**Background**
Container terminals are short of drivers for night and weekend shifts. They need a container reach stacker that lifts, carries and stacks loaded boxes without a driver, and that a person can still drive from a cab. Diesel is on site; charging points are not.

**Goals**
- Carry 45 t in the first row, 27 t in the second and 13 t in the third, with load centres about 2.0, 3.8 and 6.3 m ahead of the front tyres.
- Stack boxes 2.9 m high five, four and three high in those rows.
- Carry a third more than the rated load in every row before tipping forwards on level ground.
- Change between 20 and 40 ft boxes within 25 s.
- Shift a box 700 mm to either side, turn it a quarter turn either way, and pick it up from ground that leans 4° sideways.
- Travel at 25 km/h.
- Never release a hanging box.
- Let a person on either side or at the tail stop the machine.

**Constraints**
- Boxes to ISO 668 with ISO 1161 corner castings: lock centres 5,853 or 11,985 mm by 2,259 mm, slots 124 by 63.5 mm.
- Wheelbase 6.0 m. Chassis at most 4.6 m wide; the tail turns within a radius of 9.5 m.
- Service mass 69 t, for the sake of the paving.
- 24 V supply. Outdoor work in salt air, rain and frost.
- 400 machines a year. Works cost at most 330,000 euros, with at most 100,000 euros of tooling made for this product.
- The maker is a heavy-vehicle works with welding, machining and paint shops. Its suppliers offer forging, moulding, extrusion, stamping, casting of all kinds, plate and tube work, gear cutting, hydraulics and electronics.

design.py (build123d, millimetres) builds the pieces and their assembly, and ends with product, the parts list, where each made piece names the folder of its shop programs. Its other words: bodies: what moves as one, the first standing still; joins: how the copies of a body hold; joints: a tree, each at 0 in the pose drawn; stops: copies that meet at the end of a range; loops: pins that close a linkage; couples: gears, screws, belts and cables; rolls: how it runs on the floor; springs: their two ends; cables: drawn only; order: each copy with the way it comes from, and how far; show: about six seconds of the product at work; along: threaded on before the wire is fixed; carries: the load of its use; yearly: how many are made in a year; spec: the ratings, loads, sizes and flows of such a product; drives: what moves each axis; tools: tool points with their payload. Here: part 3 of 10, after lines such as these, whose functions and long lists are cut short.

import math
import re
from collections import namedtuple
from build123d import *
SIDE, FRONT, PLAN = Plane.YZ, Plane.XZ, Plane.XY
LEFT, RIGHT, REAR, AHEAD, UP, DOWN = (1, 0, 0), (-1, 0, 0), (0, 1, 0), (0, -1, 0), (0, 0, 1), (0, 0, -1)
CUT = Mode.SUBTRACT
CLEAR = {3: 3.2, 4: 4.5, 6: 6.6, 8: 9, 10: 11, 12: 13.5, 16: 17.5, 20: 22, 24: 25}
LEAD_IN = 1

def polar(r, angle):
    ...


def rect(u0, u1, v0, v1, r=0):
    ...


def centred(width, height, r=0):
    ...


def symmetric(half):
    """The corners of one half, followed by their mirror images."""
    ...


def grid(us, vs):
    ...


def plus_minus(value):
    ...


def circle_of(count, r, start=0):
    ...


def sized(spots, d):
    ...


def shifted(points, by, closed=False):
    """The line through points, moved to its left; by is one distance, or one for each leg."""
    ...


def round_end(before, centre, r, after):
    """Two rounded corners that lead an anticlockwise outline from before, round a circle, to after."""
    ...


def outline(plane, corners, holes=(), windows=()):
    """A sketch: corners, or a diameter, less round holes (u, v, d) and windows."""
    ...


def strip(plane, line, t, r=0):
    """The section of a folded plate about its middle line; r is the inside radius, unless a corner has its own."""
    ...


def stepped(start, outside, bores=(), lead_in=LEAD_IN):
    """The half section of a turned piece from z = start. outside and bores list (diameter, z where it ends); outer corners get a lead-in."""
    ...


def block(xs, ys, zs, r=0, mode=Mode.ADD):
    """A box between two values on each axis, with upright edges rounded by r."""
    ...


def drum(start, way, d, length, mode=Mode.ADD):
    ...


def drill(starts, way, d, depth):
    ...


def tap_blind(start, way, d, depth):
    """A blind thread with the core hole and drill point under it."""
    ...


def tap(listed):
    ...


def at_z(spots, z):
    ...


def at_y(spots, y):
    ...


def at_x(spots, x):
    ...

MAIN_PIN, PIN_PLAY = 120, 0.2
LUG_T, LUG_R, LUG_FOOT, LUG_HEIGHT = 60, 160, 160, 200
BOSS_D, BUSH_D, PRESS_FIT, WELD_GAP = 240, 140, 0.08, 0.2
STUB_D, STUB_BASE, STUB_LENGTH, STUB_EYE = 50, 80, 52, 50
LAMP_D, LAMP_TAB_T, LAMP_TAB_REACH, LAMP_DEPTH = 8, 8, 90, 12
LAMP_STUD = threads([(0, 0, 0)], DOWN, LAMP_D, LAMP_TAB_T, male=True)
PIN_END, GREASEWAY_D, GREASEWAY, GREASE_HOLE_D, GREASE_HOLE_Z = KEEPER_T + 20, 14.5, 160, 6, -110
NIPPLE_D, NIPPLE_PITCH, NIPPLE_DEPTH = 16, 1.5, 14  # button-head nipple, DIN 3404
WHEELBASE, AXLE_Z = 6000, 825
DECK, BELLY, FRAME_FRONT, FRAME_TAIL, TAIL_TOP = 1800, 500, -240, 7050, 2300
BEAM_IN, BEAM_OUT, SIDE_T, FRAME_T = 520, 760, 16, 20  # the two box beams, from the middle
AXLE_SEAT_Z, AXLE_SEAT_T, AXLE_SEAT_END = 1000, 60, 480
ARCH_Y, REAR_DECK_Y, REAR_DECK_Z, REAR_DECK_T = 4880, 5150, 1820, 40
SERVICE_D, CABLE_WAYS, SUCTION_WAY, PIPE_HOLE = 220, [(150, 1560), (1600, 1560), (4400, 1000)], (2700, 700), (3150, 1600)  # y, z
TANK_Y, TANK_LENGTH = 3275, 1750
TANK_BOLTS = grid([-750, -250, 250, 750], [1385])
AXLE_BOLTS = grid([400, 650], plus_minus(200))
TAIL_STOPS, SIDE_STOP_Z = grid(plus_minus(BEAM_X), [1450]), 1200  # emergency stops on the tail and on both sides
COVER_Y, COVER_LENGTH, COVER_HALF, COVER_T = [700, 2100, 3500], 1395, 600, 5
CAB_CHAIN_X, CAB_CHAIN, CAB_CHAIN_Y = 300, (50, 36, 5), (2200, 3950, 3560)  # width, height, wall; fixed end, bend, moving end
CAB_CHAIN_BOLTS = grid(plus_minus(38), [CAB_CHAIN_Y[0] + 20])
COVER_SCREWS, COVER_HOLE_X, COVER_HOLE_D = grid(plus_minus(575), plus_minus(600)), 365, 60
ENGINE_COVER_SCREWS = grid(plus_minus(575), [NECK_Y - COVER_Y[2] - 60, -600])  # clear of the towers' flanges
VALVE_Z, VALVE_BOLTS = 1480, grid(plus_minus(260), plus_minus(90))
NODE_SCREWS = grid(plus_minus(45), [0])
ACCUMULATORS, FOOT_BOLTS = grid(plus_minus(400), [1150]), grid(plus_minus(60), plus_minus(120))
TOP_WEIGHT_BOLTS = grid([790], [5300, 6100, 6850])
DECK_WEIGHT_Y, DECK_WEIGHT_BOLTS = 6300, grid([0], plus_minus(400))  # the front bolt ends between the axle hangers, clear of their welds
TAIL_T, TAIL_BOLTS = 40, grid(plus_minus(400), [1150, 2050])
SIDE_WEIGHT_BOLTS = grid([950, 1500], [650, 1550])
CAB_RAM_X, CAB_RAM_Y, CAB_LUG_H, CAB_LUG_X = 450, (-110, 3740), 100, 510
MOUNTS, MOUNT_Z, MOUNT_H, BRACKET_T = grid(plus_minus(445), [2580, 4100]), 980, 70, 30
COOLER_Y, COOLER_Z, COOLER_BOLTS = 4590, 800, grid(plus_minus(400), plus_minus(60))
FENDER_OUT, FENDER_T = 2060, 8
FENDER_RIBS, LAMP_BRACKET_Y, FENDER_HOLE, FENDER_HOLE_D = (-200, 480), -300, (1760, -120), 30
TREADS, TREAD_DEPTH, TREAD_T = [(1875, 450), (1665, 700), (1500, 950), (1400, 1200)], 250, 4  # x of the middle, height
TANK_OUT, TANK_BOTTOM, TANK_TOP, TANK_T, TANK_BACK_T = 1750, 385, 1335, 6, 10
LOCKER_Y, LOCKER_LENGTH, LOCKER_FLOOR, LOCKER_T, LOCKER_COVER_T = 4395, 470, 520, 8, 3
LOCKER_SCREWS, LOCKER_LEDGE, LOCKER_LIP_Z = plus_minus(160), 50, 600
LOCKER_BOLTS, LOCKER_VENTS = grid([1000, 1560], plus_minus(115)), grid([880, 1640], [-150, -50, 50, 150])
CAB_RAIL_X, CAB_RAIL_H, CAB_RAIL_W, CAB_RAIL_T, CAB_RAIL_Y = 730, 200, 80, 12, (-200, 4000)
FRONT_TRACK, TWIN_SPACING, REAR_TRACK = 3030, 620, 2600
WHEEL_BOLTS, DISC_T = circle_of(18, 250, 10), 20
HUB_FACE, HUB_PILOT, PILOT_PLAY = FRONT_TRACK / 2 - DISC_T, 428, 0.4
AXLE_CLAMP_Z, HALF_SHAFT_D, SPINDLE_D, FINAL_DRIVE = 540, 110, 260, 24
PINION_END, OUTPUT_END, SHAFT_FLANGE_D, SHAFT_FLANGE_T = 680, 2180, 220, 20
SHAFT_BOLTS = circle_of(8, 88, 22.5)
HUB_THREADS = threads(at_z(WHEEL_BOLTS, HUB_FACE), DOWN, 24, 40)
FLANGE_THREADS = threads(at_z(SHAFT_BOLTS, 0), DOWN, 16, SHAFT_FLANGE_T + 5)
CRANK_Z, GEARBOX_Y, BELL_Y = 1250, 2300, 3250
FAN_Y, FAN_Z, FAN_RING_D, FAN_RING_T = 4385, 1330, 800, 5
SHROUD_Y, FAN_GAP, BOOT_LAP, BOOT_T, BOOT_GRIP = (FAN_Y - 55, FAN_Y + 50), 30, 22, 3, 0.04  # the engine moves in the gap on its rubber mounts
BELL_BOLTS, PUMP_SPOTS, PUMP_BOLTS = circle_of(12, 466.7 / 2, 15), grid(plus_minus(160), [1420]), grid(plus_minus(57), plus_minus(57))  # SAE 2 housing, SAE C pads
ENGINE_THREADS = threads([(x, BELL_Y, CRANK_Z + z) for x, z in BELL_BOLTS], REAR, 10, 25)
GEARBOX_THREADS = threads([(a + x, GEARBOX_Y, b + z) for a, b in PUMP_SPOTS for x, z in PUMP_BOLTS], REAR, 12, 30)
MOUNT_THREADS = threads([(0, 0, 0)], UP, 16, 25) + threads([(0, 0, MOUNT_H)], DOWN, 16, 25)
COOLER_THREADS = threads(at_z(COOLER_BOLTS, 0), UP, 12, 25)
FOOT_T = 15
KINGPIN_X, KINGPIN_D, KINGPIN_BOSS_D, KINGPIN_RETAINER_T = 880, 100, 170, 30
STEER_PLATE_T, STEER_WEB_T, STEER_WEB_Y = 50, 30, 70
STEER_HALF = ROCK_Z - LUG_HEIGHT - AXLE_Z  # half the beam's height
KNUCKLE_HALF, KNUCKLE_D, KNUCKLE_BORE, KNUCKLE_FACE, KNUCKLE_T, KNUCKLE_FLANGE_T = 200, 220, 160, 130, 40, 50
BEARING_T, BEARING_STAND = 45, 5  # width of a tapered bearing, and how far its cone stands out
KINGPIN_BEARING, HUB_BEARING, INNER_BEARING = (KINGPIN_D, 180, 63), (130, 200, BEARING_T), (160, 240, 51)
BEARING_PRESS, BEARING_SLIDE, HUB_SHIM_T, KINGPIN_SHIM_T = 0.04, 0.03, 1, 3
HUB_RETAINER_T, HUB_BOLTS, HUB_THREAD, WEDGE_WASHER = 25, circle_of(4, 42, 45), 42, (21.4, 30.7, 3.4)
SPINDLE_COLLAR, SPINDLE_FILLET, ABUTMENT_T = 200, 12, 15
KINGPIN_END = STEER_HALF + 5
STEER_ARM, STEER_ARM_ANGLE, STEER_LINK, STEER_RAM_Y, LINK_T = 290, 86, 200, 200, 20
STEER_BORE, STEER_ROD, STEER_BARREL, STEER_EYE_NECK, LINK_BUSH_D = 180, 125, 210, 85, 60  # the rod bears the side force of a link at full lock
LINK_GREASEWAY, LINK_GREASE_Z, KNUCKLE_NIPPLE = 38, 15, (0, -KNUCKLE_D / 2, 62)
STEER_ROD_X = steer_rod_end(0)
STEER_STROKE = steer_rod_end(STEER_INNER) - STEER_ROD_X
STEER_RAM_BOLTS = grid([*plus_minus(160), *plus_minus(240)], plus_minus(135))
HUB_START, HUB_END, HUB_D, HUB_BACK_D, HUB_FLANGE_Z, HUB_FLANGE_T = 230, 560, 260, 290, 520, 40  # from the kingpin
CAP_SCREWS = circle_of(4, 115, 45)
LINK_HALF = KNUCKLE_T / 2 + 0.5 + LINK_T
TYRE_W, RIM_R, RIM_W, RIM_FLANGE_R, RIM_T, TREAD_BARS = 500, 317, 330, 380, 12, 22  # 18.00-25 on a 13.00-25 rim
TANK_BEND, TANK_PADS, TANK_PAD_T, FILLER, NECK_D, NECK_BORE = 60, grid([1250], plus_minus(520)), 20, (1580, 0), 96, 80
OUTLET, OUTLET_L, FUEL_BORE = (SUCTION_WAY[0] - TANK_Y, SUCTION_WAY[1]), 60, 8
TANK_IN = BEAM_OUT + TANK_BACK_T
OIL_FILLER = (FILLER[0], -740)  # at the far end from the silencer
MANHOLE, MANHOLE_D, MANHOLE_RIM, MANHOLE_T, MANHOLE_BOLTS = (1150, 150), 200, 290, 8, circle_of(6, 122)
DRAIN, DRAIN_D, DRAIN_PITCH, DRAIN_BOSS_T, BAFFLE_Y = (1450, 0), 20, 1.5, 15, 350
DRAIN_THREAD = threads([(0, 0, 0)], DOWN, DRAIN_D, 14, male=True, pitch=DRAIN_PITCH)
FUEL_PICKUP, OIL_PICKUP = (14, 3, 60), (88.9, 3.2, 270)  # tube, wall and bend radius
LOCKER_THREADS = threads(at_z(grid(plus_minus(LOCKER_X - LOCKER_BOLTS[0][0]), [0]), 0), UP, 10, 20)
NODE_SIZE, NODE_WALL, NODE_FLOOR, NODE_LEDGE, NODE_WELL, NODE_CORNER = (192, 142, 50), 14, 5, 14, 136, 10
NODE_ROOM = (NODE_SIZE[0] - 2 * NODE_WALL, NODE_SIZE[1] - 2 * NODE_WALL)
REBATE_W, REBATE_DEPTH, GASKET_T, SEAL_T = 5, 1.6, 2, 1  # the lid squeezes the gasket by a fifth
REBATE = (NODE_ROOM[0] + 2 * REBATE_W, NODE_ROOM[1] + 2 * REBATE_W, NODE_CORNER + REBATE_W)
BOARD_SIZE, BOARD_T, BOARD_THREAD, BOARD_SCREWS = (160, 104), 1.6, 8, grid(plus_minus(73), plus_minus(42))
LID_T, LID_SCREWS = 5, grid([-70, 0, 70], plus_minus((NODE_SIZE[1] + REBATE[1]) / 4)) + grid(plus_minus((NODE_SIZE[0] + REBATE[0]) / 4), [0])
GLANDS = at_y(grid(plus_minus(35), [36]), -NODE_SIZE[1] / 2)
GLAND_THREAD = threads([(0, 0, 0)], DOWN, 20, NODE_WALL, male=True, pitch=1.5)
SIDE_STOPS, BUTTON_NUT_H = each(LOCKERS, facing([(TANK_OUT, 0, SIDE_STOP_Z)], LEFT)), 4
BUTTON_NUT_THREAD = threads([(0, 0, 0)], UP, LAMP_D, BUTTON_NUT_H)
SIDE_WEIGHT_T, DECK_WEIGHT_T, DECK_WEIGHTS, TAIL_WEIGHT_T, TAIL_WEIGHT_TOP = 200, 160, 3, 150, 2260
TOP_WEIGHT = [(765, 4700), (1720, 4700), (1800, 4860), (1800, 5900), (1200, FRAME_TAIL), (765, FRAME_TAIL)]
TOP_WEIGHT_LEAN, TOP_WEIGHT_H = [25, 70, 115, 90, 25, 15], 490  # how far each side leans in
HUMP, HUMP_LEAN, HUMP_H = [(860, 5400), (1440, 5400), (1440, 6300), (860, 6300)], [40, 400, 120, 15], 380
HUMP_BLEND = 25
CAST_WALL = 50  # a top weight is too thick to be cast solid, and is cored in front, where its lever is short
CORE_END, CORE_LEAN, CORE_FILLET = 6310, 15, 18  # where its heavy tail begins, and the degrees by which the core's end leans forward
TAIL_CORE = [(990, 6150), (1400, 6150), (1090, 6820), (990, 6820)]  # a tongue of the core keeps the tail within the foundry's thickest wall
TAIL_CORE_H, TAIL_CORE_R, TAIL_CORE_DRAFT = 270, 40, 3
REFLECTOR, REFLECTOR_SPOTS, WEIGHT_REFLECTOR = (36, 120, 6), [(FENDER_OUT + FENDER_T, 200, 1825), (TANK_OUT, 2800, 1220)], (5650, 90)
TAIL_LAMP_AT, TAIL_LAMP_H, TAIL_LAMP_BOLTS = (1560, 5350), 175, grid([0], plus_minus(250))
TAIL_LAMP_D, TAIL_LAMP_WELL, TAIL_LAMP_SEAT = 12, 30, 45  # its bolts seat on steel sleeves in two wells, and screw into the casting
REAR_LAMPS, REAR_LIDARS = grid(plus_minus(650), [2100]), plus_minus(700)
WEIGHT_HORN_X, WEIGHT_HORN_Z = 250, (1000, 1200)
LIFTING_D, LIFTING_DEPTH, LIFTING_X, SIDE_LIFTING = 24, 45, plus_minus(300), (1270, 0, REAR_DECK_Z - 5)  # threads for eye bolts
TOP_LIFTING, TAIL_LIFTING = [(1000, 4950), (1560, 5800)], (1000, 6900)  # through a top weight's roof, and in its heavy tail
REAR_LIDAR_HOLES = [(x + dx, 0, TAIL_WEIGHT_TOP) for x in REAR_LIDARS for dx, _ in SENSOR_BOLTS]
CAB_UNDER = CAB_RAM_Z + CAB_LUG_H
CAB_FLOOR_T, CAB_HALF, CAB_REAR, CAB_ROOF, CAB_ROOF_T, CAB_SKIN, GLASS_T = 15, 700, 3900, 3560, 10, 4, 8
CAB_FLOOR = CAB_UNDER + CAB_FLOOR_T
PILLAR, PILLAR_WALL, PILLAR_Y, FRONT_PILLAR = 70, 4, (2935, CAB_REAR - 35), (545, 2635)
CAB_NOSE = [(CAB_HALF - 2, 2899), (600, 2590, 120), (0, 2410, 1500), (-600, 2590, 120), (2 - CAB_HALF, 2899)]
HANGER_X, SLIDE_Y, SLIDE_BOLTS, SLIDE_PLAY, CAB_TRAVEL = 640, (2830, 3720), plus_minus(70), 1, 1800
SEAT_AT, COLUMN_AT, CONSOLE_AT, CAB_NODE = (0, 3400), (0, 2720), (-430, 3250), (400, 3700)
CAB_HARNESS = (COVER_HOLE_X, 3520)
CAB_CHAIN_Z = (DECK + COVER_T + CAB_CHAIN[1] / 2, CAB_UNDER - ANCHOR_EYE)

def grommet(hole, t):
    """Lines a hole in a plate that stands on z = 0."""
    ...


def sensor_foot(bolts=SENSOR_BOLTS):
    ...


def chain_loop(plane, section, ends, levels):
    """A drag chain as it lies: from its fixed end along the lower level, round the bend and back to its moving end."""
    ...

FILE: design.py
def make_locker_floor():
    """Air enters by its holes, and leaves by the gaps beside the cover."""
    lip, low = TANK_OUT - LOCKER_COVER_T - LOCKER_T / 2, LOCKER_FLOOR - LOCKER_T / 2
    with BuildPart() as part:
        extrude(strip(FRONT, [(BEAM_OUT, low), (lip, low), (lip, LOCKER_LIP_Z + 30)], LOCKER_T, 20), LOCKER_LENGTH / 2, both=True)
        drill(at_x(grid(LOCKER_SCREWS, [LOCKER_LIP_Z]), TANK_OUT), RIGHT, 8, 20)
        drill(at_z(LOCKER_BOLTS, LOCKER_FLOOR), DOWN, CLEAR[10], LOCKER_T)
        drill(at_z(LOCKER_VENTS, LOCKER_FLOOR), DOWN, 50, LOCKER_T)
    return part.part


def make_locker_ledge():
    with BuildPart() as part:
        extrude(outline(PLAN, centred(LOCKER_LEDGE, LOCKER_LENGTH), sized(grid([0], LOCKER_SCREWS), 8)), FRAME_T / 2, both=True)
    return part.part


def make_cab_rail():
    """The cab's slide blocks run inside this channel."""
    inside = rect(CAB_RAIL_T, CAB_RAIL_W + 1, -CAB_RAIL_H / 2 + CAB_RAIL_T, CAB_RAIL_H / 2 - CAB_RAIL_T)
    with BuildPart() as part:
        extrude(outline(FRONT, rect(0, CAB_RAIL_W, -CAB_RAIL_H / 2, CAB_RAIL_H / 2), windows=[inside]), (CAB_RAIL_Y[1] - CAB_RAIL_Y[0]) / 2, both=True)
    return part.part


def make_frame_grommet():
    with BuildPart() as part:
        grommet(SERVICE_D, SIDE_T)
    return part.part


def make_fender_grommet():
    with BuildPart() as part:
        grommet(FENDER_HOLE_D, FENDER_T)
    return part.part


# ---- Drive axle and driveline


def make_drive_axle():
    """The housing; its origin is the middle of the axle."""
    top, bottom = AXLE_SEAT_Z - AXLE_Z, AXLE_CLAMP_Z - AXLE_Z
    with BuildPart() as part:
        extrude(outline(SIDE, rect(-165, 165, bottom + 40, top - 10, 50)), 840, both=True)
        revolve(outline(PLAN, [(0, -340), (150, -320, 150), (250, -200, 100), (250, 200), (130, 480), (130, 620), (0, 620)]), Axis.Y)
        for side in (1, -1):
            for zs in ((top - 60, top), (bottom, bottom + 60)):
                block((side * 335, side * 720), (-235, 235), zs, 30)
            drum((side * 830, 0, 0), (side, 0, 0), 560, 310)
            drum((0, 0, 0), (side, 0, 0), SPINDLE_D, HUB_FACE)
            drill([(side * x, y, bottom) for x, y in AXLE_BOLTS], UP, CLEAR[24], top - bottom)
        drum((0, 540, 0), REAR, 420, 25)
        drum((-HUB_FACE, 0, 0), LEFT, HALF_SHAFT_D + 0.2, 2 * HUB_FACE, CUT)
        drum((0, 0, 0), REAR, 90.2, 620, CUT)
    return part.part

def make_drive_hub():
    """Hub, planet carrier and half shaft, along z from the middle of the axle."""
    with BuildPart() as part:
        revolve(stepped(1141, [(540, HUB_FACE - 50), (570, HUB_FACE), (HUB_PILOT, 1860), (300, 1890)], [(SPINDLE_D + 0.2, HUB_FACE + 0.5), (0, 1890)], 4),
            Axis.Z)
        drum((0, 0, 0.5), UP, HALF_SHAFT_D, HUB_FACE + 10)
        for spot in circle_of(12, 185):
            drum((*spot, 1860), UP, 28, 14)
        tap(HUB_THREADS)
    return part.part


def make_axle_pinion():
    with BuildPart() as part:
        revolve(stepped(HALF_SHAFT_D / 2 + 1 - PINION_END, [(90, -59), (120, -25), (SHAFT_FLANGE_D, 0)]), Axis.Z)
        tap(FLANGE_THREADS)
    return part.part


def make_propeller_shaft():
    half = (OUTPUT_END - PINION_END) / 2
    with BuildPart() as part:
        revolve(stepped(-half, [(SHAFT_FLANGE_D, SHAFT_FLANGE_T - half), (110, 90 - half), (140, half - 90), (110, half - SHAFT_FLANGE_T),
            (SHAFT_FLANGE_D, half)]), Axis.Z)
        for z in plus_minus(half - 110):
            drum((-95, 0, z), LEFT, 64, 190)
            drum((0, -95, z), REAR, 64, 190)
        for way in (1, -1):
            drill(at_z(SHAFT_BOLTS, way * half), (0, 0, -way), CLEAR[16], SHAFT_FLANGE_T)
    return part.part


def make_cooler():
    # Its collar faces the fan shroud
    collar = (0, SHROUD_Y[1] + FAN_GAP - COOLER_Y, FAN_Z - COOLER_Z)
    with BuildPart() as part:
        block((-495, 495), (-100, 100), (0, 950), 15)
        for z in range(110, 860, 90):
            block((-430, 430), (85, 100), (z, z + 50), mode=CUT)
        drum(collar, REAR, FAN_RING_D, -100 - collar[1])
        drum(collar, REAR, FAN_RING_D - 2 * FAN_RING_T, -70 - collar[1], CUT)
        tap(COOLER_THREADS)
    return part.part


def make_fan_boot():
    # A rubber strip with one fold, wrapped round shroud and collar and drawn tight on each by a band clip with its screw
    r, fold = (FAN_RING_D + BOOT_T) / 2 - BOOT_GRIP, 12
    with BuildPart() as part:
        revolve(strip(FRONT, [(r, -BOOT_LAP), (r, 2), (r + fold, FAN_GAP / 2), (r, FAN_GAP - 2), (r, FAN_GAP + BOOT_LAP)], BOOT_T, 2), Axis.Z)
        for z in (2 - BOOT_LAP, FAN_GAP + 4):
            revolve(outline(FRONT, rect(r, r + BOOT_T, z, z + 16)), Axis.Z)
            drum((-15, -r - 6, z + 8), LEFT, 14, 30)
    return part.part


def make_engine_mount():
    with BuildPart() as part:
        revolve(outline(FRONT, [(0, 0), (60, 0), (60, 8), (50, MOUNT_H / 2, 60), (60, MOUNT_H - 8), (60, MOUNT_H), (0, MOUNT_H)]), Axis.Z)
        tap(MOUNT_THREADS)
    return part.part


def engine_feet(y):
    block((-500, 500), (y - 70, y + 70), (MOUNT_Z + MOUNT_H, MOUNT_Z + MOUNT_H + BRACKET_T), 30)
    drill([(x, y, MOUNT_Z + MOUNT_H) for x, at in MOUNTS if at == y], UP, CLEAR[16], BRACKET_T)


def make_engine():
    # Sump, block, head, flywheel housing, turbocharger, alternator, and the fan in its shroud
    with BuildPart() as part:
        extrude(outline(FRONT.offset(-3320), symmetric([(130, 790, 30), (150, 1000), (230, 1040), (230, 1300), (150, 1420), (150, 1620), (110, 1730, 30)])),
            940, dir=REAR)
        drum((0, BELL_Y, CRANK_Z), REAR, 520, 110)
        drum((215, 3420, 1530), REAR, 110, 760)
        for y in range(3470, 4200, 135):
            drum((100, y, 1530), LEFT, 70, 115)
        drum((300, 3620, 1440), REAR, 200, 260)
        drum((-215, 3420, 1560), REAR, 140, 700)
        drum((-290, 4020, 1330), REAR, 170, 230)
        drum((-280, 3340, 1130), REAR, 130, 330)
        drum((0, 4250, FAN_Z), REAR, 220, 170)
        with Locations(Pos(0, FAN_Y, FAN_Z) * Rot(-90, 0, 0)), PolarLocations(235, 8):
            Box(290, 130, 6, rotation=(25, 0, 0))
        extrude(outline(FRONT.offset(-SHROUD_Y[0]).shift_origin((0, SHROUD_Y[0], FAN_Z)), FAN_RING_D, [(0, 0, FAN_RING_D - 2 * FAN_RING_T)]),
            SHROUD_Y[1] - SHROUD_Y[0], dir=REAR)
        for way in (1, -1):
            block((way * 180, way * 200), (4250, FAN_Y - 40), (FAN_Z - 80, FAN_Z - 40))
            block((way * 180, way * (FAN_RING_D / 2 - 7)), (FAN_Y - 55, FAN_Y - 40), (FAN_Z - 80, FAN_Z - 40))
        engine_feet(MOUNTS[1][1])
        tap(ENGINE_THREADS)
    return part.part


def make_transmission():
    with BuildPart() as part:
        extrude(outline(FRONT.offset(-GEARBOX_Y), symmetric([(190, 620, 80), (310, 950, 80), (310, 1600, 80)])), 640, dir=REAR)
        drum((0, 2940, CRANK_Z), REAR, 420, BELL_Y - 2940)
        drum((0, BELL_Y, CRANK_Z), AHEAD, 520, FOOT_T)
        drum((0, GEARBOX_Y, AXLE_Z), AHEAD, 240, 70)
        block((-160, 160), (2450, 2850), (1600, 1700), 20)
        engine_feet(MOUNTS[0][1])
        drill([(x, BELL_Y, CRANK_Z + z) for x, z in BELL_BOLTS], AHEAD, CLEAR[10], FOOT_T)
        drum((0, OUTPUT_END, AXLE_Z), REAR, 100.2, 300.5, CUT)
        tap(GEARBOX_THREADS)
    return part.part


def make_output_flange():
    with BuildPart() as part:
        revolve(stepped(-300, [(100, -49), (120, -25), (SHAFT_FLANGE_D, 0)]), Axis.Z)
        tap(FLANGE_THREADS)
    return part.part


def make_main_pump():
    with BuildPart() as part:
        extrude(outline(PLAN, centred(150, 150, 18), sized(PUMP_BOLTS, CLEAR[12])), FOOT_T, dir=UP)
        revolve(stepped(FOOT_T, [(120, 70), (132, 330), (110, 430)], lead_in=2), Axis.Z)
        block((-110, 110), (-38, 38), (70, 320), 15)
        block((-38, 38), (-110, 130), (70, 320), 15)
    return part.part


def make_main_valve():
    # Lift, telescope, spreader supply, steering, brakes and cab, each with its relief valves
    with BuildPart() as part:
        extrude(outline(PLAN, centred(580, 240, 15), sized(VALVE_BOLTS, CLEAR[16])), FRAME_T, dir=UP)
        for x in range(-190, 191, 76):
            block((x - 36, x + 36), (-110, 110), (FRAME_T, 170), 6)
            drum((x, -190, 110), REAR, 45, 380)
    return part.part


def standard_foot():
    extrude(outline(PLAN, centred(160, 280, 15), sized(FOOT_BOLTS, CLEAR[12])), FOOT_T, dir=UP)


def make_accumulator():
    with BuildPart() as part:
        standard_foot()
        block((-40, 40), (-80, 80), (FOOT_T, 60))
        revolve(Pos(0, 0, 125) * outline(PLAN, [(0, -95), (85, -95, 60), (85, 95, 60), (0, 95)]), Axis((0, 0, 125), REAR))
    return part.part


# ---- Steer axle


def make_steer_beam_plate():
    ends = [(430, -300), (430, 300)]
    half = [(250, -345), ends[0], *round_end(ends[0], (KINGPIN_X, 0), 135, ends[1]), ends[1], (250, 345)]
    with BuildPart() as part:
        extrude(outline(PLAN, symmetric(half), sized(grid(plus_minus(KINGPIN_X), [0]), KINGPIN_BOSS_D + WELD_GAP)), STEER_PLATE_T / 2, both=True)
    return part.part


def make_steer_beam_web():
    with BuildPart() as part:
        extrude(outline(FRONT, centred(1160, 2 * (STEER_HALF - STEER_PLATE_T)), sized(STEER_RAM_BOLTS, 20)), STEER_WEB_T / 2, both=True)
    return part.part


def make_kingpin_boss():
    with BuildPart() as part:
        revolve(stepped(KNUCKLE_HALF + BEARING_STAND + KINGPIN_SHIM_T, [(KINGPIN_BOSS_D, KINGPIN_END)], [(KINGPIN_D + PIN_PLAY, KINGPIN_END)]), Axis.Z)
    return part.part


def make_kingpin_shim():
    """Chosen at assembly, from 1 to 5 thick, to set the kingpin's bearings between the bosses."""
    with BuildPart() as part:
        extrude(outline(PLAN, 130, [(0, 0, KINGPIN_D + 2 * PIN_PLAY)]), KINGPIN_SHIM_T, dir=UP)
    return part.part


def make_knuckle_sleeve():
    """One nipple greases both kingpin bearings."""
    shoulder, cup = KNUCKLE_HALF - KINGPIN_BEARING[2] + BEARING_STAND, KINGPIN_BEARING[1] - BEARING_PRESS
    with BuildPart() as part:
        revolve(stepped(-KNUCKLE_HALF, [(KNUCKLE_D, KNUCKLE_HALF)], [(cup, -shoulder), (KNUCKLE_BORE, shoulder), (cup, KNUCKLE_HALF)]), Axis.Z)
        drill([KNUCKLE_NIPPLE], REAR, NIPPLE_D, NIPPLE_DEPTH)
        drill([KNUCKLE_NIPPLE], REAR, GREASEWAY_D, KNUCKLE_D / 2)
    return part.part


def make_steering_arm():
    root = [(60, -75), (60, 75)]
    with BuildPart() as part:
        extrude(outline(PLAN, [root[0], *round_end(root[0], (STEER_ARM, 0), 55, root[1]), root[1]], [(0, 0, KNUCKLE_D + WELD_GAP), (STEER_ARM, 0, LINK_BUSH_D)]),
            KNUCKLE_T / 2, both=True)
    return part.part


def make_link_bush():
    """Pressed into a steering arm, and captive between the links."""
    with BuildPart() as part:
        revolve(stepped(-KNUCKLE_T / 2, [(LINK_BUSH_D + 0.06, KNUCKLE_T / 2)], [(STUB_D, KNUCKLE_T / 2)], 0.5), Axis.Z)
    return part.part


def make_knuckle_cheek():
    edge = [(KNUCKLE_FACE, -155), (KNUCKLE_FACE, 155)]
    with BuildPart() as part:
        extrude(outline(PLAN, [*edge, *round_end(edge[1], (0, 0), 150, edge[0])], [(0, 0, KNUCKLE_D + WELD_GAP)]), KNUCKLE_T / 2, both=True)
    return part.part


def make_knuckle_flange():
    with BuildPart() as part:
        extrude(outline(PLAN, centred(330, 330, 20), [(0, 0, SPINDLE_COLLAR + WELD_GAP)]), KNUCKLE_FLANGE_T, dir=UP)
    return part.part


def make_spindle():
    """Quenched and tempered bar. The inner cone is pressed on; the outer one slides, so that the play can be set."""
    shoulder, end = HUB_START - BEARING_STAND - ABUTMENT_T, HUB_END + BEARING_STAND - HUB_SHIM_T
    collar, inner, outer = SPINDLE_COLLAR / 2, (INNER_BEARING[0] + BEARING_PRESS) / 2, (HUB_BEARING[0] - BEARING_SLIDE) / 2
    seat_end = HUB_START + INNER_BEARING[2]
    corners = [(0, KNUCKLE_FACE), (collar - LEAD_IN, KNUCKLE_FACE), (collar, KNUCKLE_FACE + LEAD_IN), (collar, shoulder - LEAD_IN), (collar - LEAD_IN, shoulder),
        (inner, shoulder, SPINDLE_FILLET), (inner, seat_end), (outer, end - BEARING_T - 15), (outer, end - LEAD_IN), (outer - LEAD_IN, end), (0, end)]
    with BuildPart() as part:
        revolve(outline(FRONT, corners), Axis.Z)
        for spot in at_z(HUB_BOLTS, end):
            tap_blind(spot, DOWN, 20, HUB_THREAD)
    return part.part


def make_abutment_ring():
    """Bridges the spindle's fillet, and backs the inner cone."""
    bore, rim, ease = (INNER_BEARING[0] + PIN_PLAY) / 2, SPINDLE_COLLAR / 2, SPINDLE_FILLET
    with BuildPart() as part:
        revolve(outline(FRONT, [(bore + ease, 0), (rim, 0), (rim, ABUTMENT_T), (bore, ABUTMENT_T), (bore, ease)]), Axis.Z)
    return part.part


def make_hub_shim():
    """Chosen at assembly to set the play of the hub's bearings; the retainer's bolts centre it."""
    with BuildPart() as part:
        extrude(outline(PLAN, HUB_BEARING[0] - 10, sized(HUB_BOLTS, 20 + 2 * PIN_PLAY)), HUB_SHIM_T, dir=UP)
    return part.part


def make_hub_retainer():
    """Keeps a rear wheel on. Its four bolts stand close under the cone that it holds, and keep it from turning."""
    with BuildPart() as part:
        extrude(outline(PLAN, 160, sized(HUB_BOLTS, CLEAR[20])), HUB_RETAINER_T, dir=UP)
    return part.part


def make_wedge_washer():
    bore, outside, height = WEDGE_WASHER
    with BuildPart() as part:
        extrude(outline(PLAN, outside, [(0, 0, bore)]), height, dir=UP)
    return part.part


def bearing_ring(size, inner):
    """Cone with its rollers, or cup, of a tapered bearing; the cone's back face lies on z = 0."""
    bore, outside, width = size[0] / 2, size[1] / 2, size[2]
    small, large = bore + 0.5 * (outside - bore), bore + 0.8 * (outside - bore)
    cone = [(bore, 0, 2), (bore, -width), (small, -width), (large, -BEARING_STAND), (large - 4, 0)]
    cup = [(small + 0.05, -width), (outside, -width, 2), (outside, -BEARING_STAND), (large + 0.05, -BEARING_STAND)]
    revolve(outline(FRONT, cone if inner else cup), Axis.Z)


def make_kingpin_cup():
    with BuildPart() as part:
        bearing_ring(KINGPIN_BEARING, False)
    return part.part


def make_kingpin_cone():
    with BuildPart() as part:
        bearing_ring(KINGPIN_BEARING, True)
    return part.part


def make_kingpin():
    with BuildPart() as part:
        revolve(stepped(-KINGPIN_END, [(KINGPIN_D - 0.06, KINGPIN_END), (115, KINGPIN_END + 20)]), Axis.Z)
        tap_blind((0, 0, -KINGPIN_END), UP, 24, 45)
    return part.part


def make_retainer():
    """Ties the beam's lower plate to the kingpin, so that both plates share the wheel's load."""
    with BuildPart() as part:
        extrude(outline(PLAN, 160, [(0, 0, CLEAR[24])]), KINGPIN_RETAINER_T, dir=UP)
    return part.part


def make_steering_barrel():
    room = STEER_STROKE + 30
    with BuildPart() as part:
        drum((-room - 65, 0, 0), LEFT, STEER_BARREL, 2 * room + 130)
        face = STEER_WEB_Y + STEER_WEB_T / 2 - STEER_RAM_Y
        block((-290, 290), (face, face + 25), (-170, 170))
        drill(at_y(STEER_RAM_BOLTS, face), REAR, CLEAR[20], 25)
        drum((-room, 0, 0), LEFT, STEER_BORE, 2 * room, CUT)
        drum((-room - 65, 0, 0), LEFT, STEER_ROD + 0.2, 2 * room + 130, CUT)
    return part.part


def make_steering_rod():
    with BuildPart() as part:
        drum((STEER_EYE_NECK - STEER_ROD_X, 0, 0), LEFT, STEER_ROD, 2 * (STEER_ROD_X - STEER_EYE_NECK))
        drum((-30, 0, 0), LEFT, STEER_BORE - 0.2, 60)
        for side in (1, -1):
            block((side * (STEER_ROD_X - STEER_EYE_NECK), side * STEER_ROD_X), (-48, 48), plus_minus(-KNUCKLE_T / 2))
            drum((side * STEER_ROD_X, 0, -KNUCKLE_T / 2), UP, 96, KNUCKLE_T)
            drill([(side * STEER_ROD_X, 0, -KNUCKLE_T / 2)], UP, STUB_D, KNUCKLE_T)
    return part.part


def make_steering_link():
    with BuildPart() as part:
        extrude(outline(PLAN, rect(-50, STEER_LINK + 50, -50, 50, 50), sized(grid([0, STEER_LINK], [0]), STUB_D)), LINK_T / 2, both=True)
    return part.part


def make_link_pin():
    """Passes both links and the bushed eye between them, which it greases."""
    top = LINK_HALF + 10
    floor = top - LINK_GREASEWAY
    with BuildPart() as part:
        revolve(stepped(-LINK_HALF, [(STUB_D - 0.1, LINK_HALF), (65, top)]), Axis.Z)
        tap_blind((0, 0, -LINK_HALF), UP, 16, 32)
        drill([(0, 0, top)], DOWN, NIPPLE_D, NIPPLE_DEPTH)
        revolve(outline(FRONT, [(0, top), (GREASEWAY_D / 2, top), (GREASEWAY_D / 2, floor), (0, floor - 0.3 * GREASEWAY_D)]), Axis.Z, mode=CUT)
        drill([(0, 0, LINK_GREASE_Z)], RIGHT, 4, STUB_D / 2)
    return part.part


def make_hub_barrel():
    bores = [(INNER_BEARING[1] - BEARING_PRESS, HUB_START + INNER_BEARING[2] - BEARING_STAND), (216, 400), (184, HUB_END - BEARING_T + BEARING_STAND),
        (HUB_BEARING[1] - BEARING_PRESS, HUB_END)]
    with BuildPart() as part:
        revolve(stepped(HUB_START, [(HUB_BACK_D, HUB_FLANGE_Z - HUB_FLANGE_T), (HUB_D, HUB_END)], bores), Axis.Z)
        for spot in CAP_SCREWS:
            tap_blind((*spot, HUB_END), DOWN, 8, 18)
    return part.part


def make_hub_flange():
    with BuildPart() as part:
        extrude(outline(PLAN, 570, [(0, 0, HUB_D + WELD_GAP), *sized(WHEEL_BOLTS, 24)]), HUB_FLANGE_T, dir=DOWN)
    return part.part


def make_hub_cup():
    with BuildPart() as part:
        bearing_ring(HUB_BEARING, False)
    return part.part


def make_hub_cone():
    with BuildPart() as part:
        bearing_ring(HUB_BEARING, True)
    return part.part


def make_inner_hub_cup():
    with BuildPart() as part:
        bearing_ring(INNER_BEARING, False)
    return part.part


def make_inner_hub_cone():
    with BuildPart() as part:
        bearing_ring(INNER_BEARING, True)
    return part.part


def make_hub_cap():
    with BuildPart() as part:
        revolve(stepped(0, [(HUB_D, 12), (204, 55)], [(188, 49), (0, 55)]), Axis.Z)
        drill(at_z(CAP_SCREWS, 0), UP, CLEAR[8], 12)
    return part.part


# ---- Wheels


def rim_barrel():
    half, inside = RIM_W / 2, RIM_R - RIM_T
    lip = [(RIM_R, half), (RIM_FLANGE_R, half), (RIM_FLANGE_R, half + 28, 8), (RIM_R + 25, half + 20), (inside, half + 20, 10)]
    revolve(outline(FRONT, [*lip, *[(r, -z, *rest) for r, z, *rest in lip[::-1]]]), Axis.Z)


def make_front_tyre():
    """Carcass with two staggered rows of tread grooves."""
    wall = [(RIM_R, 110), (RIM_R, RIM_W / 2), (RIM_FLANGE_R + 2, RIM_W / 2), (440, 225, 80), (590, TYRE_W / 2 + 4, 400), (AXLE_Z - 18, 232, 60), (AXLE_Z, 70)]
    room = [(720, 150, 80), (560, 200, 200)]
    other = [(r, -z, *rest) for r, z, *rest in (wall + room)]
    with BuildPart() as part:
        revolve(outline(FRONT, [*wall, *other[len(wall) - 1 :: -1], other[-1], other[-2], *room]), Axis.Z)
        groove = [(AXLE_Z + 5, 35), (AXLE_Z - 30, 45), (AXLE_Z - 50, 190), (AXLE_Z - 125, 255), (AXLE_Z + 5, 255)]
        for way in (1, -1):
            cutter = extrude(outline(FRONT, [(r, way * z) for r, z in groove]), 24, both=True, mode=Mode.PRIVATE)
            with PolarLocations(0, TREAD_BARS, way * 90 / TREAD_BARS):
                add(cutter, mode=CUT)
    return part.part


def make_front_rim():
    with BuildPart() as part:
        rim_barrel()
        face = TWIN_SPACING / 2
        revolve(stepped(150, [(2 * (RIM_R - RIM_T) + 4, face)], [(2 * (RIM_R - 2 * RIM_T), face - DISC_T), (HUB_PILOT + PILOT_PLAY, face)]), Axis.Z)
        drill(at_z(WHEEL_BOLTS, face), DOWN, CLEAR[24], DISC_T)
    return part.part


def make_rear_rim():
    with BuildPart() as part:
        rim_barrel()
        face = HUB_FLANGE_Z + KINGPIN_X - REAR_TRACK / 2
        extrude(outline(PLAN.offset(face), 2 * RIM_R - RIM_T, [(0, 0, HUB_D + PILOT_PLAY), *sized(WHEEL_BOLTS, CLEAR[24])]), DISC_T, dir=UP)
    return part.part


# ---- Tanks and what stands on them


def make_tank_back():
    with BuildPart() as part:
        extrude(outline(SIDE, rect(-TANK_LENGTH / 2, TANK_LENGTH / 2, TANK_BOTTOM, TANK_TOP + 100),
            [(*OUTLET, NECK_D + WELD_GAP), *sized(TANK_BOLTS, CLEAR[16])]), TANK_BACK_T / 2, both=True)
    return part.part


def tank_shell(openings, rear):
    """rear: 1 if its y points to the machine's rear, else -1."""
    out, top, bottom = TANK_OUT - TANK_T / 2, TANK_TOP - TANK_T / 2, TANK_BOTTOM + TANK_T / 2
    extrude(strip(FRONT, [(TANK_IN, top), (out, top), (out, bottom), (TANK_IN, bottom)], TANK_T, TANK_BEND), TANK_LENGTH / 2, both=True)
    drill(at_z(openings, TANK_TOP), DOWN, NECK_BORE, TANK_T)
    drill([(MANHOLE[0], rear * MANHOLE[1], TANK_TOP)], DOWN, MANHOLE_D, TANK_T)
    drill([(*DRAIN, TANK_BOTTOM)], UP, DRAIN_D + 10, TANK_T)


def make_tank_shell():
    with BuildPart() as part:
        tank_shell([FILLER], 1)
    return part.part


def make_oil_tank_shell():
    """The return filter dips through its second hole."""
    with BuildPart() as part:
        tank_shell([OIL_FILLER, TANK_PADS[1]], -1)
    return part.part


def make_tank_end():
    out, top, bottom = TANK_OUT - TANK_T, TANK_TOP - TANK_T, TANK_BOTTOM + TANK_T
    with BuildPart() as part:
        extrude(outline(FRONT, [(TANK_IN, bottom), (out, bottom, TANK_BEND + 0.5), (out, top, TANK_BEND + 0.5), (TANK_IN, top)]), TANK_T / 2, both=True)
    return part.part


def make_tank_baffle():
    # Parts the return from the suction side, and stills the surge
    out, top, bottom, cut = TANK_OUT - TANK_T, TANK_TOP - TANK_T, TANK_BOTTOM + TANK_T, 140
    corners = [(TANK_IN + cut, bottom), (out - cut, bottom), (out, bottom + cut), (out, top - 2 * cut), (TANK_IN, top - 2 * cut), (TANK_IN, bottom + cut)]
    with BuildPart() as part:
        extrude(outline(FRONT, corners), TREAD_T / 2, both=True)
    return part.part


def pickup_path(d):
    """From a tank's nozzle to just above its floor."""
    return [(0, 0), (300, 0), (620, round(TANK_BOTTOM + TANK_T + 15 + d / 2 - SUCTION_WAY[1]))]


def pickup(d, wall, radius):
    with BuildLine(FRONT) as path:
        FilletPolyline(*pickup_path(d), radius=radius)
    return outline(SIDE, d, [(0, 0, d - 2 * wall)]), path.line


def make_fuel_pickup():
    with BuildPart() as part:
        sweep(*pickup(*FUEL_PICKUP))
    return part.part


def make_oil_pickup():
    with BuildPart() as part:
        sweep(*pickup(*OIL_PICKUP))
    return part.part


def make_drain_boss():
    with BuildPart() as part:
        extrude(outline(PLAN, 70, [(0, 0, DRAIN_D)]), DRAIN_BOSS_T, dir=DOWN)
    return part.part


def make_drain_plug():
    with BuildPart() as part:
        drum((0, 0, 0), UP, 25, 4)
        extrude(outline(PLAN.offset(4), circle_of(6, 11)), 10, dir=UP)
        tap(DRAIN_THREAD)
    return part.part


def make_manhole_ring():
    with BuildPart() as part:
        extrude(outline(PLAN, MANHOLE_RIM, [(0, 0, MANHOLE_D), *sized(MANHOLE_BOLTS, 8)]), TANK_PAD_T, dir=DOWN)
    return part.part


def make_cleaning_cover():
    # With the level sender and a return port
    with BuildPart() as part:
        extrude(outline(PLAN, MANHOLE_RIM, sized(MANHOLE_BOLTS, CLEAR[8])), MANHOLE_T, dir=UP)
        drum((0, 0, MANHOLE_T), UP, 60, 40)
        drum((0, 0, 0), DOWN, 20, TANK_TOP - TANK_BOTTOM - 10)
        drum((-65, 0, MANHOLE_T), UP, 16, 40)
    return part.part


def make_tank_pad():
    with BuildPart() as part:
        extrude(outline(PLAN, centred(190, 310, 20), sized(FOOT_BOLTS, 12)), TANK_PAD_T, dir=DOWN)
    return part.part


def make_filter_pad():
    with BuildPart() as part:
        extrude(outline(PLAN, centred(190, 310, 20), [(0, 0, NECK_BORE), *sized(FOOT_BOLTS, 12)]), TANK_PAD_T, dir=DOWN)
    return part.part


def make_filler_neck():
    """Takes a rubber plug; a third one is the oil tank's suction nozzle."""
    with BuildPart() as part:
        revolve(stepped(0, [(NECK_D, OUTLET_L)], [(NECK_BORE, OUTLET_L)]), Axis.Z)
    return part.part


def make_fuel_nozzle():
    with BuildPart() as part:
        revolve(stepped(0, [(NECK_D, 25), (14, OUTLET_L)]), Axis.Z)
        drill([(0, 0, 0)], UP, FUEL_BORE, OUTLET_L)
    return part.part


def make_filler_cap():
    with BuildPart() as part:
        revolve(stepped(30, [(NECK_BORE + 2, OUTLET_L), (120, 90)], lead_in=3), Axis.Z)
    return part.part


def make_oil_breather():
    with BuildPart() as part:
        revolve(stepped(30, [(NECK_BORE + 0.1, OUTLET_L), (130, 170)], lead_in=3), Axis.Z)
    return part.part


def make_urea_tank():
    with BuildPart() as part:
        standard_foot()
        block((-40, 40), (-80, 80), (FOOT_T, 80))
        block((-200, 200), (-150, 150), (80, 390), 60)
        drum((-110, 0, 390), UP, 80, 30)
    return part.part


def cradled_drum(d, length):
    standard_foot()
    block((-40, 40), (-80, 80), (FOOT_T, 110))
    revolve(Pos(0, 0, 60 + d / 2) * outline(PLAN, [(-length / 2, 0), (-length / 2, d / 2, 40), (length / 2, d / 2, 40), (length / 2, 0)]),
        Axis((0, 0, 60 + d / 2), LEFT))


def make_air_cleaner():
    with BuildPart() as part:
        cradled_drum(330, 400)
    return part.part


def make_silencer():
    # Insulated, inside a heat shield with an air gap
    with BuildPart() as part:
        cradled_drum(400, 860)
        extrude(outline(SIDE.shift_origin((0, 0, 260)), 430, [(0, 0, 424)]), 330, both=True)
    return part.part


def make_return_filter():
    with BuildPart() as part:
        standard_foot()
        revolve(stepped(FOOT_T, [(150, 240), (180, 280)], lead_in=4), Axis.Z)
        drum((0, 0, 0), DOWN, NECK_BORE - 2, 350)
    return part.part


# ---- Supply, computer and control nodes


def locker_tray():
    block((-300, 300), (-110, 110), (0, 22), 10)
    tap(LOCKER_THREADS)


def make_battery():
    with BuildPart() as part:
        locker_tray()
        block((-256, 256), (-105, 105), (22, 225), 10)
        for y in plus_minus(60):
            drum((-220, y, 225), UP, 18, 20)
    return part.part


def make_autonomy_computer():
    with BuildPart() as part:
        locker_tray()
        block((-230, 230), (-105, 105), (22, 200), 10)
        for y in range(-84, 85, 24):
            block((-230, 230), (y - 7, y + 7), (165, 200), mode=CUT)
    return part.part


def make_power_box():
    with BuildPart() as part:
        locker_tray()
        block((-230, 230), (-105, 105), (22, 280), 20)
        drum((120, 0, 280), UP, 60, 30)
    return part.part


def make_locker_cover():
    out, top = TANK_OUT - LOCKER_COVER_T / 2, TANK_TOP - LOCKER_COVER_T / 2
    with BuildPart() as part:
        extrude(strip(FRONT, [(BEAM_OUT + 2, top), (out, top), (out, TANK_BOTTOM + 40)], LOCKER_COVER_T, TANK_BEND + TANK_T - LOCKER_COVER_T),
            LOCKER_LENGTH / 2, both=True)
        drill(at_x(grid(LOCKER_SCREWS, [LOCKER_LIP_Z]), TANK_OUT), RIGHT, CLEAR[8], LOCKER_COVER_T)
        drill([(TANK_OUT, 0, SIDE_STOP_Z)], RIGHT, CLEAR[8], LOCKER_COVER_T)
        drill(at_z(grid([BEAM_OUT + LOCKER_LEDGE / 2], LOCKER_SCREWS), TANK_TOP), DOWN, CLEAR[8], LOCKER_COVER_T)
    return part.part


def make_node_housing():
    """The board rests on two ledges above the mounting bolts; the gasket lies in a rebate inside the lid's screws."""
    length, width, height = NODE_SIZE
    with BuildPart() as part:
        extrude(outline(PLAN, centred(length, width, 12), sized(NODE_SCREWS, CLEAR[6])), height, dir=UP)
        extrude(outline(PLAN.offset(height), centred(*REBATE)), REBATE_DEPTH, dir=DOWN, mode=CUT)
        extrude(outline(PLAN.offset(NODE_LEDGE), centred(*NODE_ROOM, NODE_CORNER)), height, dir=UP, mode=CUT)
        extrude(outline(PLAN.offset(NODE_FLOOR), centred(NODE_WELL, NODE_ROOM[1], NODE_CORNER)), height, dir=UP, mode=CUT)
        for spot in BOARD_SCREWS:
            tap_blind((*spot, NODE_LEDGE), DOWN, 3, BOARD_THREAD)
        for spot in LID_SCREWS:
            tap_blind((*spot, height), DOWN, 4, 10)
        drill(GLANDS, REAR, 20, NODE_WALL)
    return part.part


def make_node_board():
    """CAN node with six valve drivers and four sensor inputs."""
    with BuildPart() as part:
        extrude(outline(PLAN, centred(*BOARD_SIZE, 8), sized(BOARD_SCREWS, CLEAR[3])), BOARD_T, dir=UP)
    return part.part


def make_board_screw():
    with BuildPart() as part:
        revolve(outline(FRONT, [(0, -8), (1.5, -8), (1.5, 0), (2.8, 0), (2.8, 2.4, 1.2), (0, 2.4)]), Axis.Z)
    return part.part

def make_node_gasket():
    outside, inside = (centred(NODE_ROOM[0] + 2 * w, NODE_ROOM[1] + 2 * w, NODE_CORNER + w) for w in (REBATE_W - 0.2, 1))
    with BuildPart() as part:
        extrude(outline(PLAN, outside, windows=[inside]), GASKET_T, dir=UP)
    return part.part


def make_node_lid():
    with BuildPart() as part:
        extrude(outline(PLAN, centred(NODE_SIZE[0] + 6, NODE_SIZE[1] + 6, 15), sized(LID_SCREWS, CLEAR[4])), LID_T, dir=UP)
    return part.part


def make_bonded_seal():
    with BuildPart() as part:
        extrude(outline(PLAN, 11, [(0, 0, 6.7)]), SEAL_T, dir=UP)
    return part.part


def make_lid_screw():
    with BuildPart() as part:
        revolve(outline(FRONT, [(0, -12), (2, -12), (2, 0), (4, 0), (4, 3.1, 1.5), (0, 3.1)]), Axis.Z)
    return part.part


def make_cable_gland():
    with BuildPart() as part:
        extrude(outline(PLAN, circle_of(6, 13.8)), 8, dir=UP)
        revolve(outline(FRONT, [(0, 8), (12, 8), (12, 26, 5), (0, 26)]), Axis.Z)
        tap(GLAND_THREAD)
        drill([(0, 0, -NODE_WALL)], UP, 12.5, NODE_WALL + 26)
    return part.part


def deck_cover(rear, screws, tapped=()):
    corners = symmetric([(COVER_HALF, -COVER_LENGTH / 2, 10), *rear])
    extrude(outline(PLAN, corners, [(COVER_HOLE_X, 0, COVER_HOLE_D), *sized(screws, CLEAR[10]), *sized(tapped, 8)]), COVER_T, dir=UP)


def make_deck_cover():
    """Tread plate over the driveline."""
    with BuildPart() as part:
        deck_cover([(COVER_HALF, COVER_LENGTH / 2, 10)], COVER_SCREWS, [(CAB_CHAIN_X + x, y - COVER_Y[1]) for x, y in CAB_CHAIN_BOLTS])
    return part.part


def make_engine_cover():
    # Its tongue between the towers keeps hands from the fan
    shoulder = CAB_RAIL_Y[1] - COVER_Y[2]
    with BuildPart() as part:
        deck_cover([(COVER_HALF, shoulder, 10), (BEAM_IN - 5, shoulder, 5), (BEAM_IN - 5, COVER_LENGTH / 2 + 300, 10)], ENGINE_COVER_SCREWS)
    return part.part


def make_grommet():
    with BuildPart() as part:
        grommet(COVER_HOLE_D, COVER_T)
    return part.part


def make_cab_chain():
    # Its upper end hangs in two anchors under the cab and rolls with it. Drawn as one stiff piece on the frame
    floor = DECK + COVER_T
    with BuildPart() as part:
        chain_loop(SIDE, CAB_CHAIN, CAB_CHAIN_Y, CAB_CHAIN_Z)
        block((-50, 50), (CAB_CHAIN_Y[0], CAB_CHAIN_Y[0] + 40), (floor, floor + CAB_CHAIN[2]))
        drill(at_z(CAB_CHAIN_BOLTS, floor), UP, CLEAR[8], CAB_CHAIN[2])
    return part.part


# ---- Counterweights


def make_side_weight():
    with BuildPart() as part:
        extrude(outline(FRONT, [(BEAM_OUT + 5, 400), (1720, 400, 80), (1790, REAR_DECK_Z - 5, 20), (BEAM_OUT + 5, REAR_DECK_Z - 5)]), SIDE_WEIGHT_T / 2,
            both=True)
        drill(at_y(SIDE_WEIGHT_BOLTS, -SIDE_WEIGHT_T / 2), REAR, CLEAR[24], SIDE_WEIGHT_T)
        tap_blind(SIDE_LIFTING, DOWN, LIFTING_D, LIFTING_DEPTH)
    return part.part


def make_deck_weight():
    with BuildPart() as part:
        extrude(outline(PLAN, centred(2 * BEAM_IN - 20, 1400, 40), sized(DECK_WEIGHT_BOLTS, CLEAR[24])), DECK_WEIGHT_T, dir=UP)
        for x in LIFTING_X:
            tap_blind((x, 0, DECK_WEIGHT_T), DOWN, LIFTING_D, LIFTING_DEPTH)
    return part.part


def make_tail_weight():
    # Lowered onto two horns, then bolted
    inner, outer = WEIGHT_HORN_X - LUG_T / 2 - 6, WEIGHT_HORN_X + LUG_T / 2 + 6
    slot = [(inner, 620), (inner, WEIGHT_HORN_Z[1], 5), (outer, WEIGHT_HORN_Z[1], 5), (outer, 620)]
    corners = symmetric([*slot, (600, 620, 150), (900, 1300, 300), (900, TAIL_WEIGHT_TOP, 100)])
    with BuildPart() as part:
        extrude(outline(FRONT, corners, sized(TAIL_BOLTS, CLEAR[24])), TAIL_WEIGHT_T / 2, both=True)
        for spot in REAR_LIDAR_HOLES:
            tap_blind(spot, DOWN, 6, LAMP_DEPTH)
        for x in LIFTING_X:
            tap_blind((x, 0, TAIL_WEIGHT_TOP), DOWN, LIFTING_D, LIFTING_DEPTH)
        for x, z in REAR_LAMPS + TAIL_STOPS:
            tap_blind((x, TAIL_WEIGHT_T / 2, z), AHEAD, LAMP_D, LAMP_DEPTH)
    return part.part


def leaning(plan, lean, z0, z1, wall, start):
    """A body from height start to z1 whose sides lean in between z0 and z1; with wall, the room inside it."""
    def section(z):
        inset = [a * (z - z0) / (z1 - z0) + wall * math.hypot(1, a / (z1 - z0)) for a in lean]
        return outline(PLAN.offset(z), [(*c, 70 - 0.7 * wall) for c in shifted(plan, inset, closed=True)])

    with BuildPart() as body:
        loft([section(start), section(z1 - wall)], ruled=True)
        fillet(body.faces().sort_by(Axis.Z)[-1].edges(), 45 - wall / 2)
    return body.part


def top_weight_shape(side, wall):
    top = TOP_WEIGHT_H + HUMP_H
    with BuildPart() as body:
        add(leaning(TOP_WEIGHT, TOP_WEIGHT_LEAN, 0, TOP_WEIGHT_H, wall, 0))
        add(leaning(HUMP, HUMP_LEAN, TOP_WEIGHT_H, top, wall, TOP_WEIGHT_H - wall - 25))
        fillet(body.faces().filter_by(Axis.Z).sort_by(Axis.Z)[1].inner_wires()[0].edges(), HUMP_BLEND)
    return body.part if side > 0 else mirror(body.part, SIDE, mode=Mode.PRIVATE)


def top_weight_skin(side):
    """The casting over a rear wheel, with the hump beside the tower."""
    return top_weight_shape(side, 0)


def top_weight_room(side):
    """Its hollow, which is open below, and reaches into the heavy tail with a tongue only."""
    end = Plane((0, CORE_END, 0), z_dir=(0, *polar(1, CORE_LEAN)))
    with BuildPart() as tongue:
        extrude(outline(PLAN, [(*corner, TAIL_CORE_R) for corner in TAIL_CORE]), TAIL_CORE_H, dir=UP, taper=TAIL_CORE_DRAFT)
        fillet(tongue.faces().sort_by(Axis.Z)[-1].edges(), CORE_FILLET)
    with BuildPart() as room:
        add(top_weight_shape(1, CAST_WALL))
        split(bisect_by=end, keep=Keep.BOTTOM)
        add(tongue.part)
        fillet(room.faces().filter_by(end)[0].edges().filter_by(lambda edge: edge.center().Z > CORE_FILLET), CORE_FILLET)
    return room.part if side > 0 else mirror(room.part, SIDE, mode=Mode.PRIVATE)


def top_weight_holes(side):
    for x, y in TOP_WEIGHT_BOLTS:
        tap_blind((side * x, y, 0), UP, 20, 45)
    drill([(side * (TAIL_LAMP_AT[0] + x), TAIL_LAMP_AT[1] + y, TOP_WEIGHT_H) for x, y in TAIL_LAMP_BOLTS], DOWN, TAIL_LAMP_D, CAST_WALL)
    drill([(side * x, y, TOP_WEIGHT_H) for x, y in TOP_LIFTING], DOWN, LIFTING_D, CAST_WALL)
    tap_blind((side * TAIL_LIFTING[0], TAIL_LIFTING[1], TOP_WEIGHT_H), DOWN, LIFTING_D, LIFTING_DEPTH)


def make_left_top_weight():
    with BuildPart() as part:
        add(top_weight_skin(1))
        add(top_weight_room(1), mode=CUT)
        top_weight_holes(1)
    return part.part


def make_right_top_weight():
    with BuildPart() as part:
        add(top_weight_skin(-1))
        add(top_weight_room(-1), mode=CUT)
        top_weight_holes(-1)
    return part.part


def make_tail_lamp():
    with BuildPart() as part:
        extrude(outline(SIDE, [(-340, 0), (340, 0), (320, TAIL_LAMP_H, 70), (-280, 160, 60)]), 70, both=True)
        drill(at_z(TAIL_LAMP_BOLTS, 0), UP, CLEAR[TAIL_LAMP_D], TAIL_LAMP_SEAT)
        drill(at_z(TAIL_LAMP_BOLTS, TAIL_LAMP_SEAT), UP, TAIL_LAMP_WELL, TAIL_LAMP_H)
    return part.part


def make_marker_lamp():
    with BuildPart() as part:
        revolve(outline(FRONT, [(0, 0), (38, 0), (38, 30, 14), (0, 34)]), Axis.Z)
        tap(LAMP_STUD)
    return part.part


def make_reflector():
    with BuildPart() as part:
        body = extrude(outline(PLAN, centred(*REFLECTOR[:2], 6)), REFLECTOR[2], dir=UP)
        chamfer(body.faces().sort_by(Axis.Z)[-1].edges(), 2)
    return part.part


def make_lidar():
    with BuildPart() as part:
        revolve(stepped(0, [(96, 22), (88, 58), (96, 74)], lead_in=2), Axis.Z)
        sensor_foot()
    return part.part


def make_travel_alarm():
    # Sounds before the machine moves off without a driver, and is the horn
    with BuildPart() as part:
        revolve(stepped(0, [(70, 40), (100, 70)], [(0, 45), (84, 70)], 2), Axis.Z)
        tap(LAMP_STUD)
    return part.part


def make_stop_button():
    with BuildPart() as part:
        revolve(stepped(0, [(64, 36), (22, 44), (40, 56)], lead_in=2), Axis.Z)
        tap(LAMP_STUD)
    return part.part


def make_button_nut():
    with BuildPart() as part:
        extrude(outline(PLAN, circle_of(6, 7.5)), BUTTON_NUT_H, dir=UP)
        tap(BUTTON_NUT_THREAD)
    return part.part


# ---- Cab


def make_cab_floor():
    corners = [(CAB_HALF, CAB_REAR + CAB_SKIN), (CAB_HALF, CAB_NOSE[0][1]),
        *[(*spot, c[2] + CAB_SKIN) for spot, c in zip(shifted(CAB_NOSE, CAB_SKIN / 2)[1:3], CAB_NOSE[1:3])]]
    holes = sized([(a + x, b + y) for a, b in (SEAT_AT, COLUMN_AT, CONSOLE_AT) for x, y in FOOT_BOLTS], CLEAR[12])
    holes += [(*CAB_HARNESS, COVER_HOLE_D), *sized([(CAB_NODE[0] + x, CAB_NODE[1]) for x, _ in NODE_SCREWS], 6)]
    corners[-1] = (0, *corners[-1][1:])
    with BuildPart() as part:
        extrude(outline(PLAN, symmetric(corners), holes), CAB_FLOOR_T, dir=UP)
    return part.part


def make_cab_hanger():
    middle = DECK + CAB_RAIL_H / 2
    with BuildPart() as part:
        extrude(outline(SIDE, rect(SLIDE_Y[0] - 130, SLIDE_Y[1] + 130, DECK + 40, CAB_UNDER),
            sized([(y + dy, middle) for y in SLIDE_Y for dy in SLIDE_BOLTS], CLEAR[16])), FRAME_T / 2, both=True)
    return part.part


def make_cab_ram_lug():
    foot = [(-100, -CAB_LUG_H), (100, -CAB_LUG_H)]
    with BuildPart() as part:
        extrude(outline(SIDE, [*foot, *round_end(foot[1], (0, 0), 65, foot[0])], [(0, 0, STUB_BASE + WELD_GAP)]), FRAME_T / 2, both=True)
    return part.part


def make_cab_pillar():
    with BuildPart() as part:
        extrude(outline(PLAN, centred(PILLAR, PILLAR, 8), windows=[centred(PILLAR - 2 * PILLAR_WALL, PILLAR - 2 * PILLAR_WALL, 8 - PILLAR_WALL)]),
            CAB_ROOF - CAB_FLOOR, dir=UP)
    return part.part
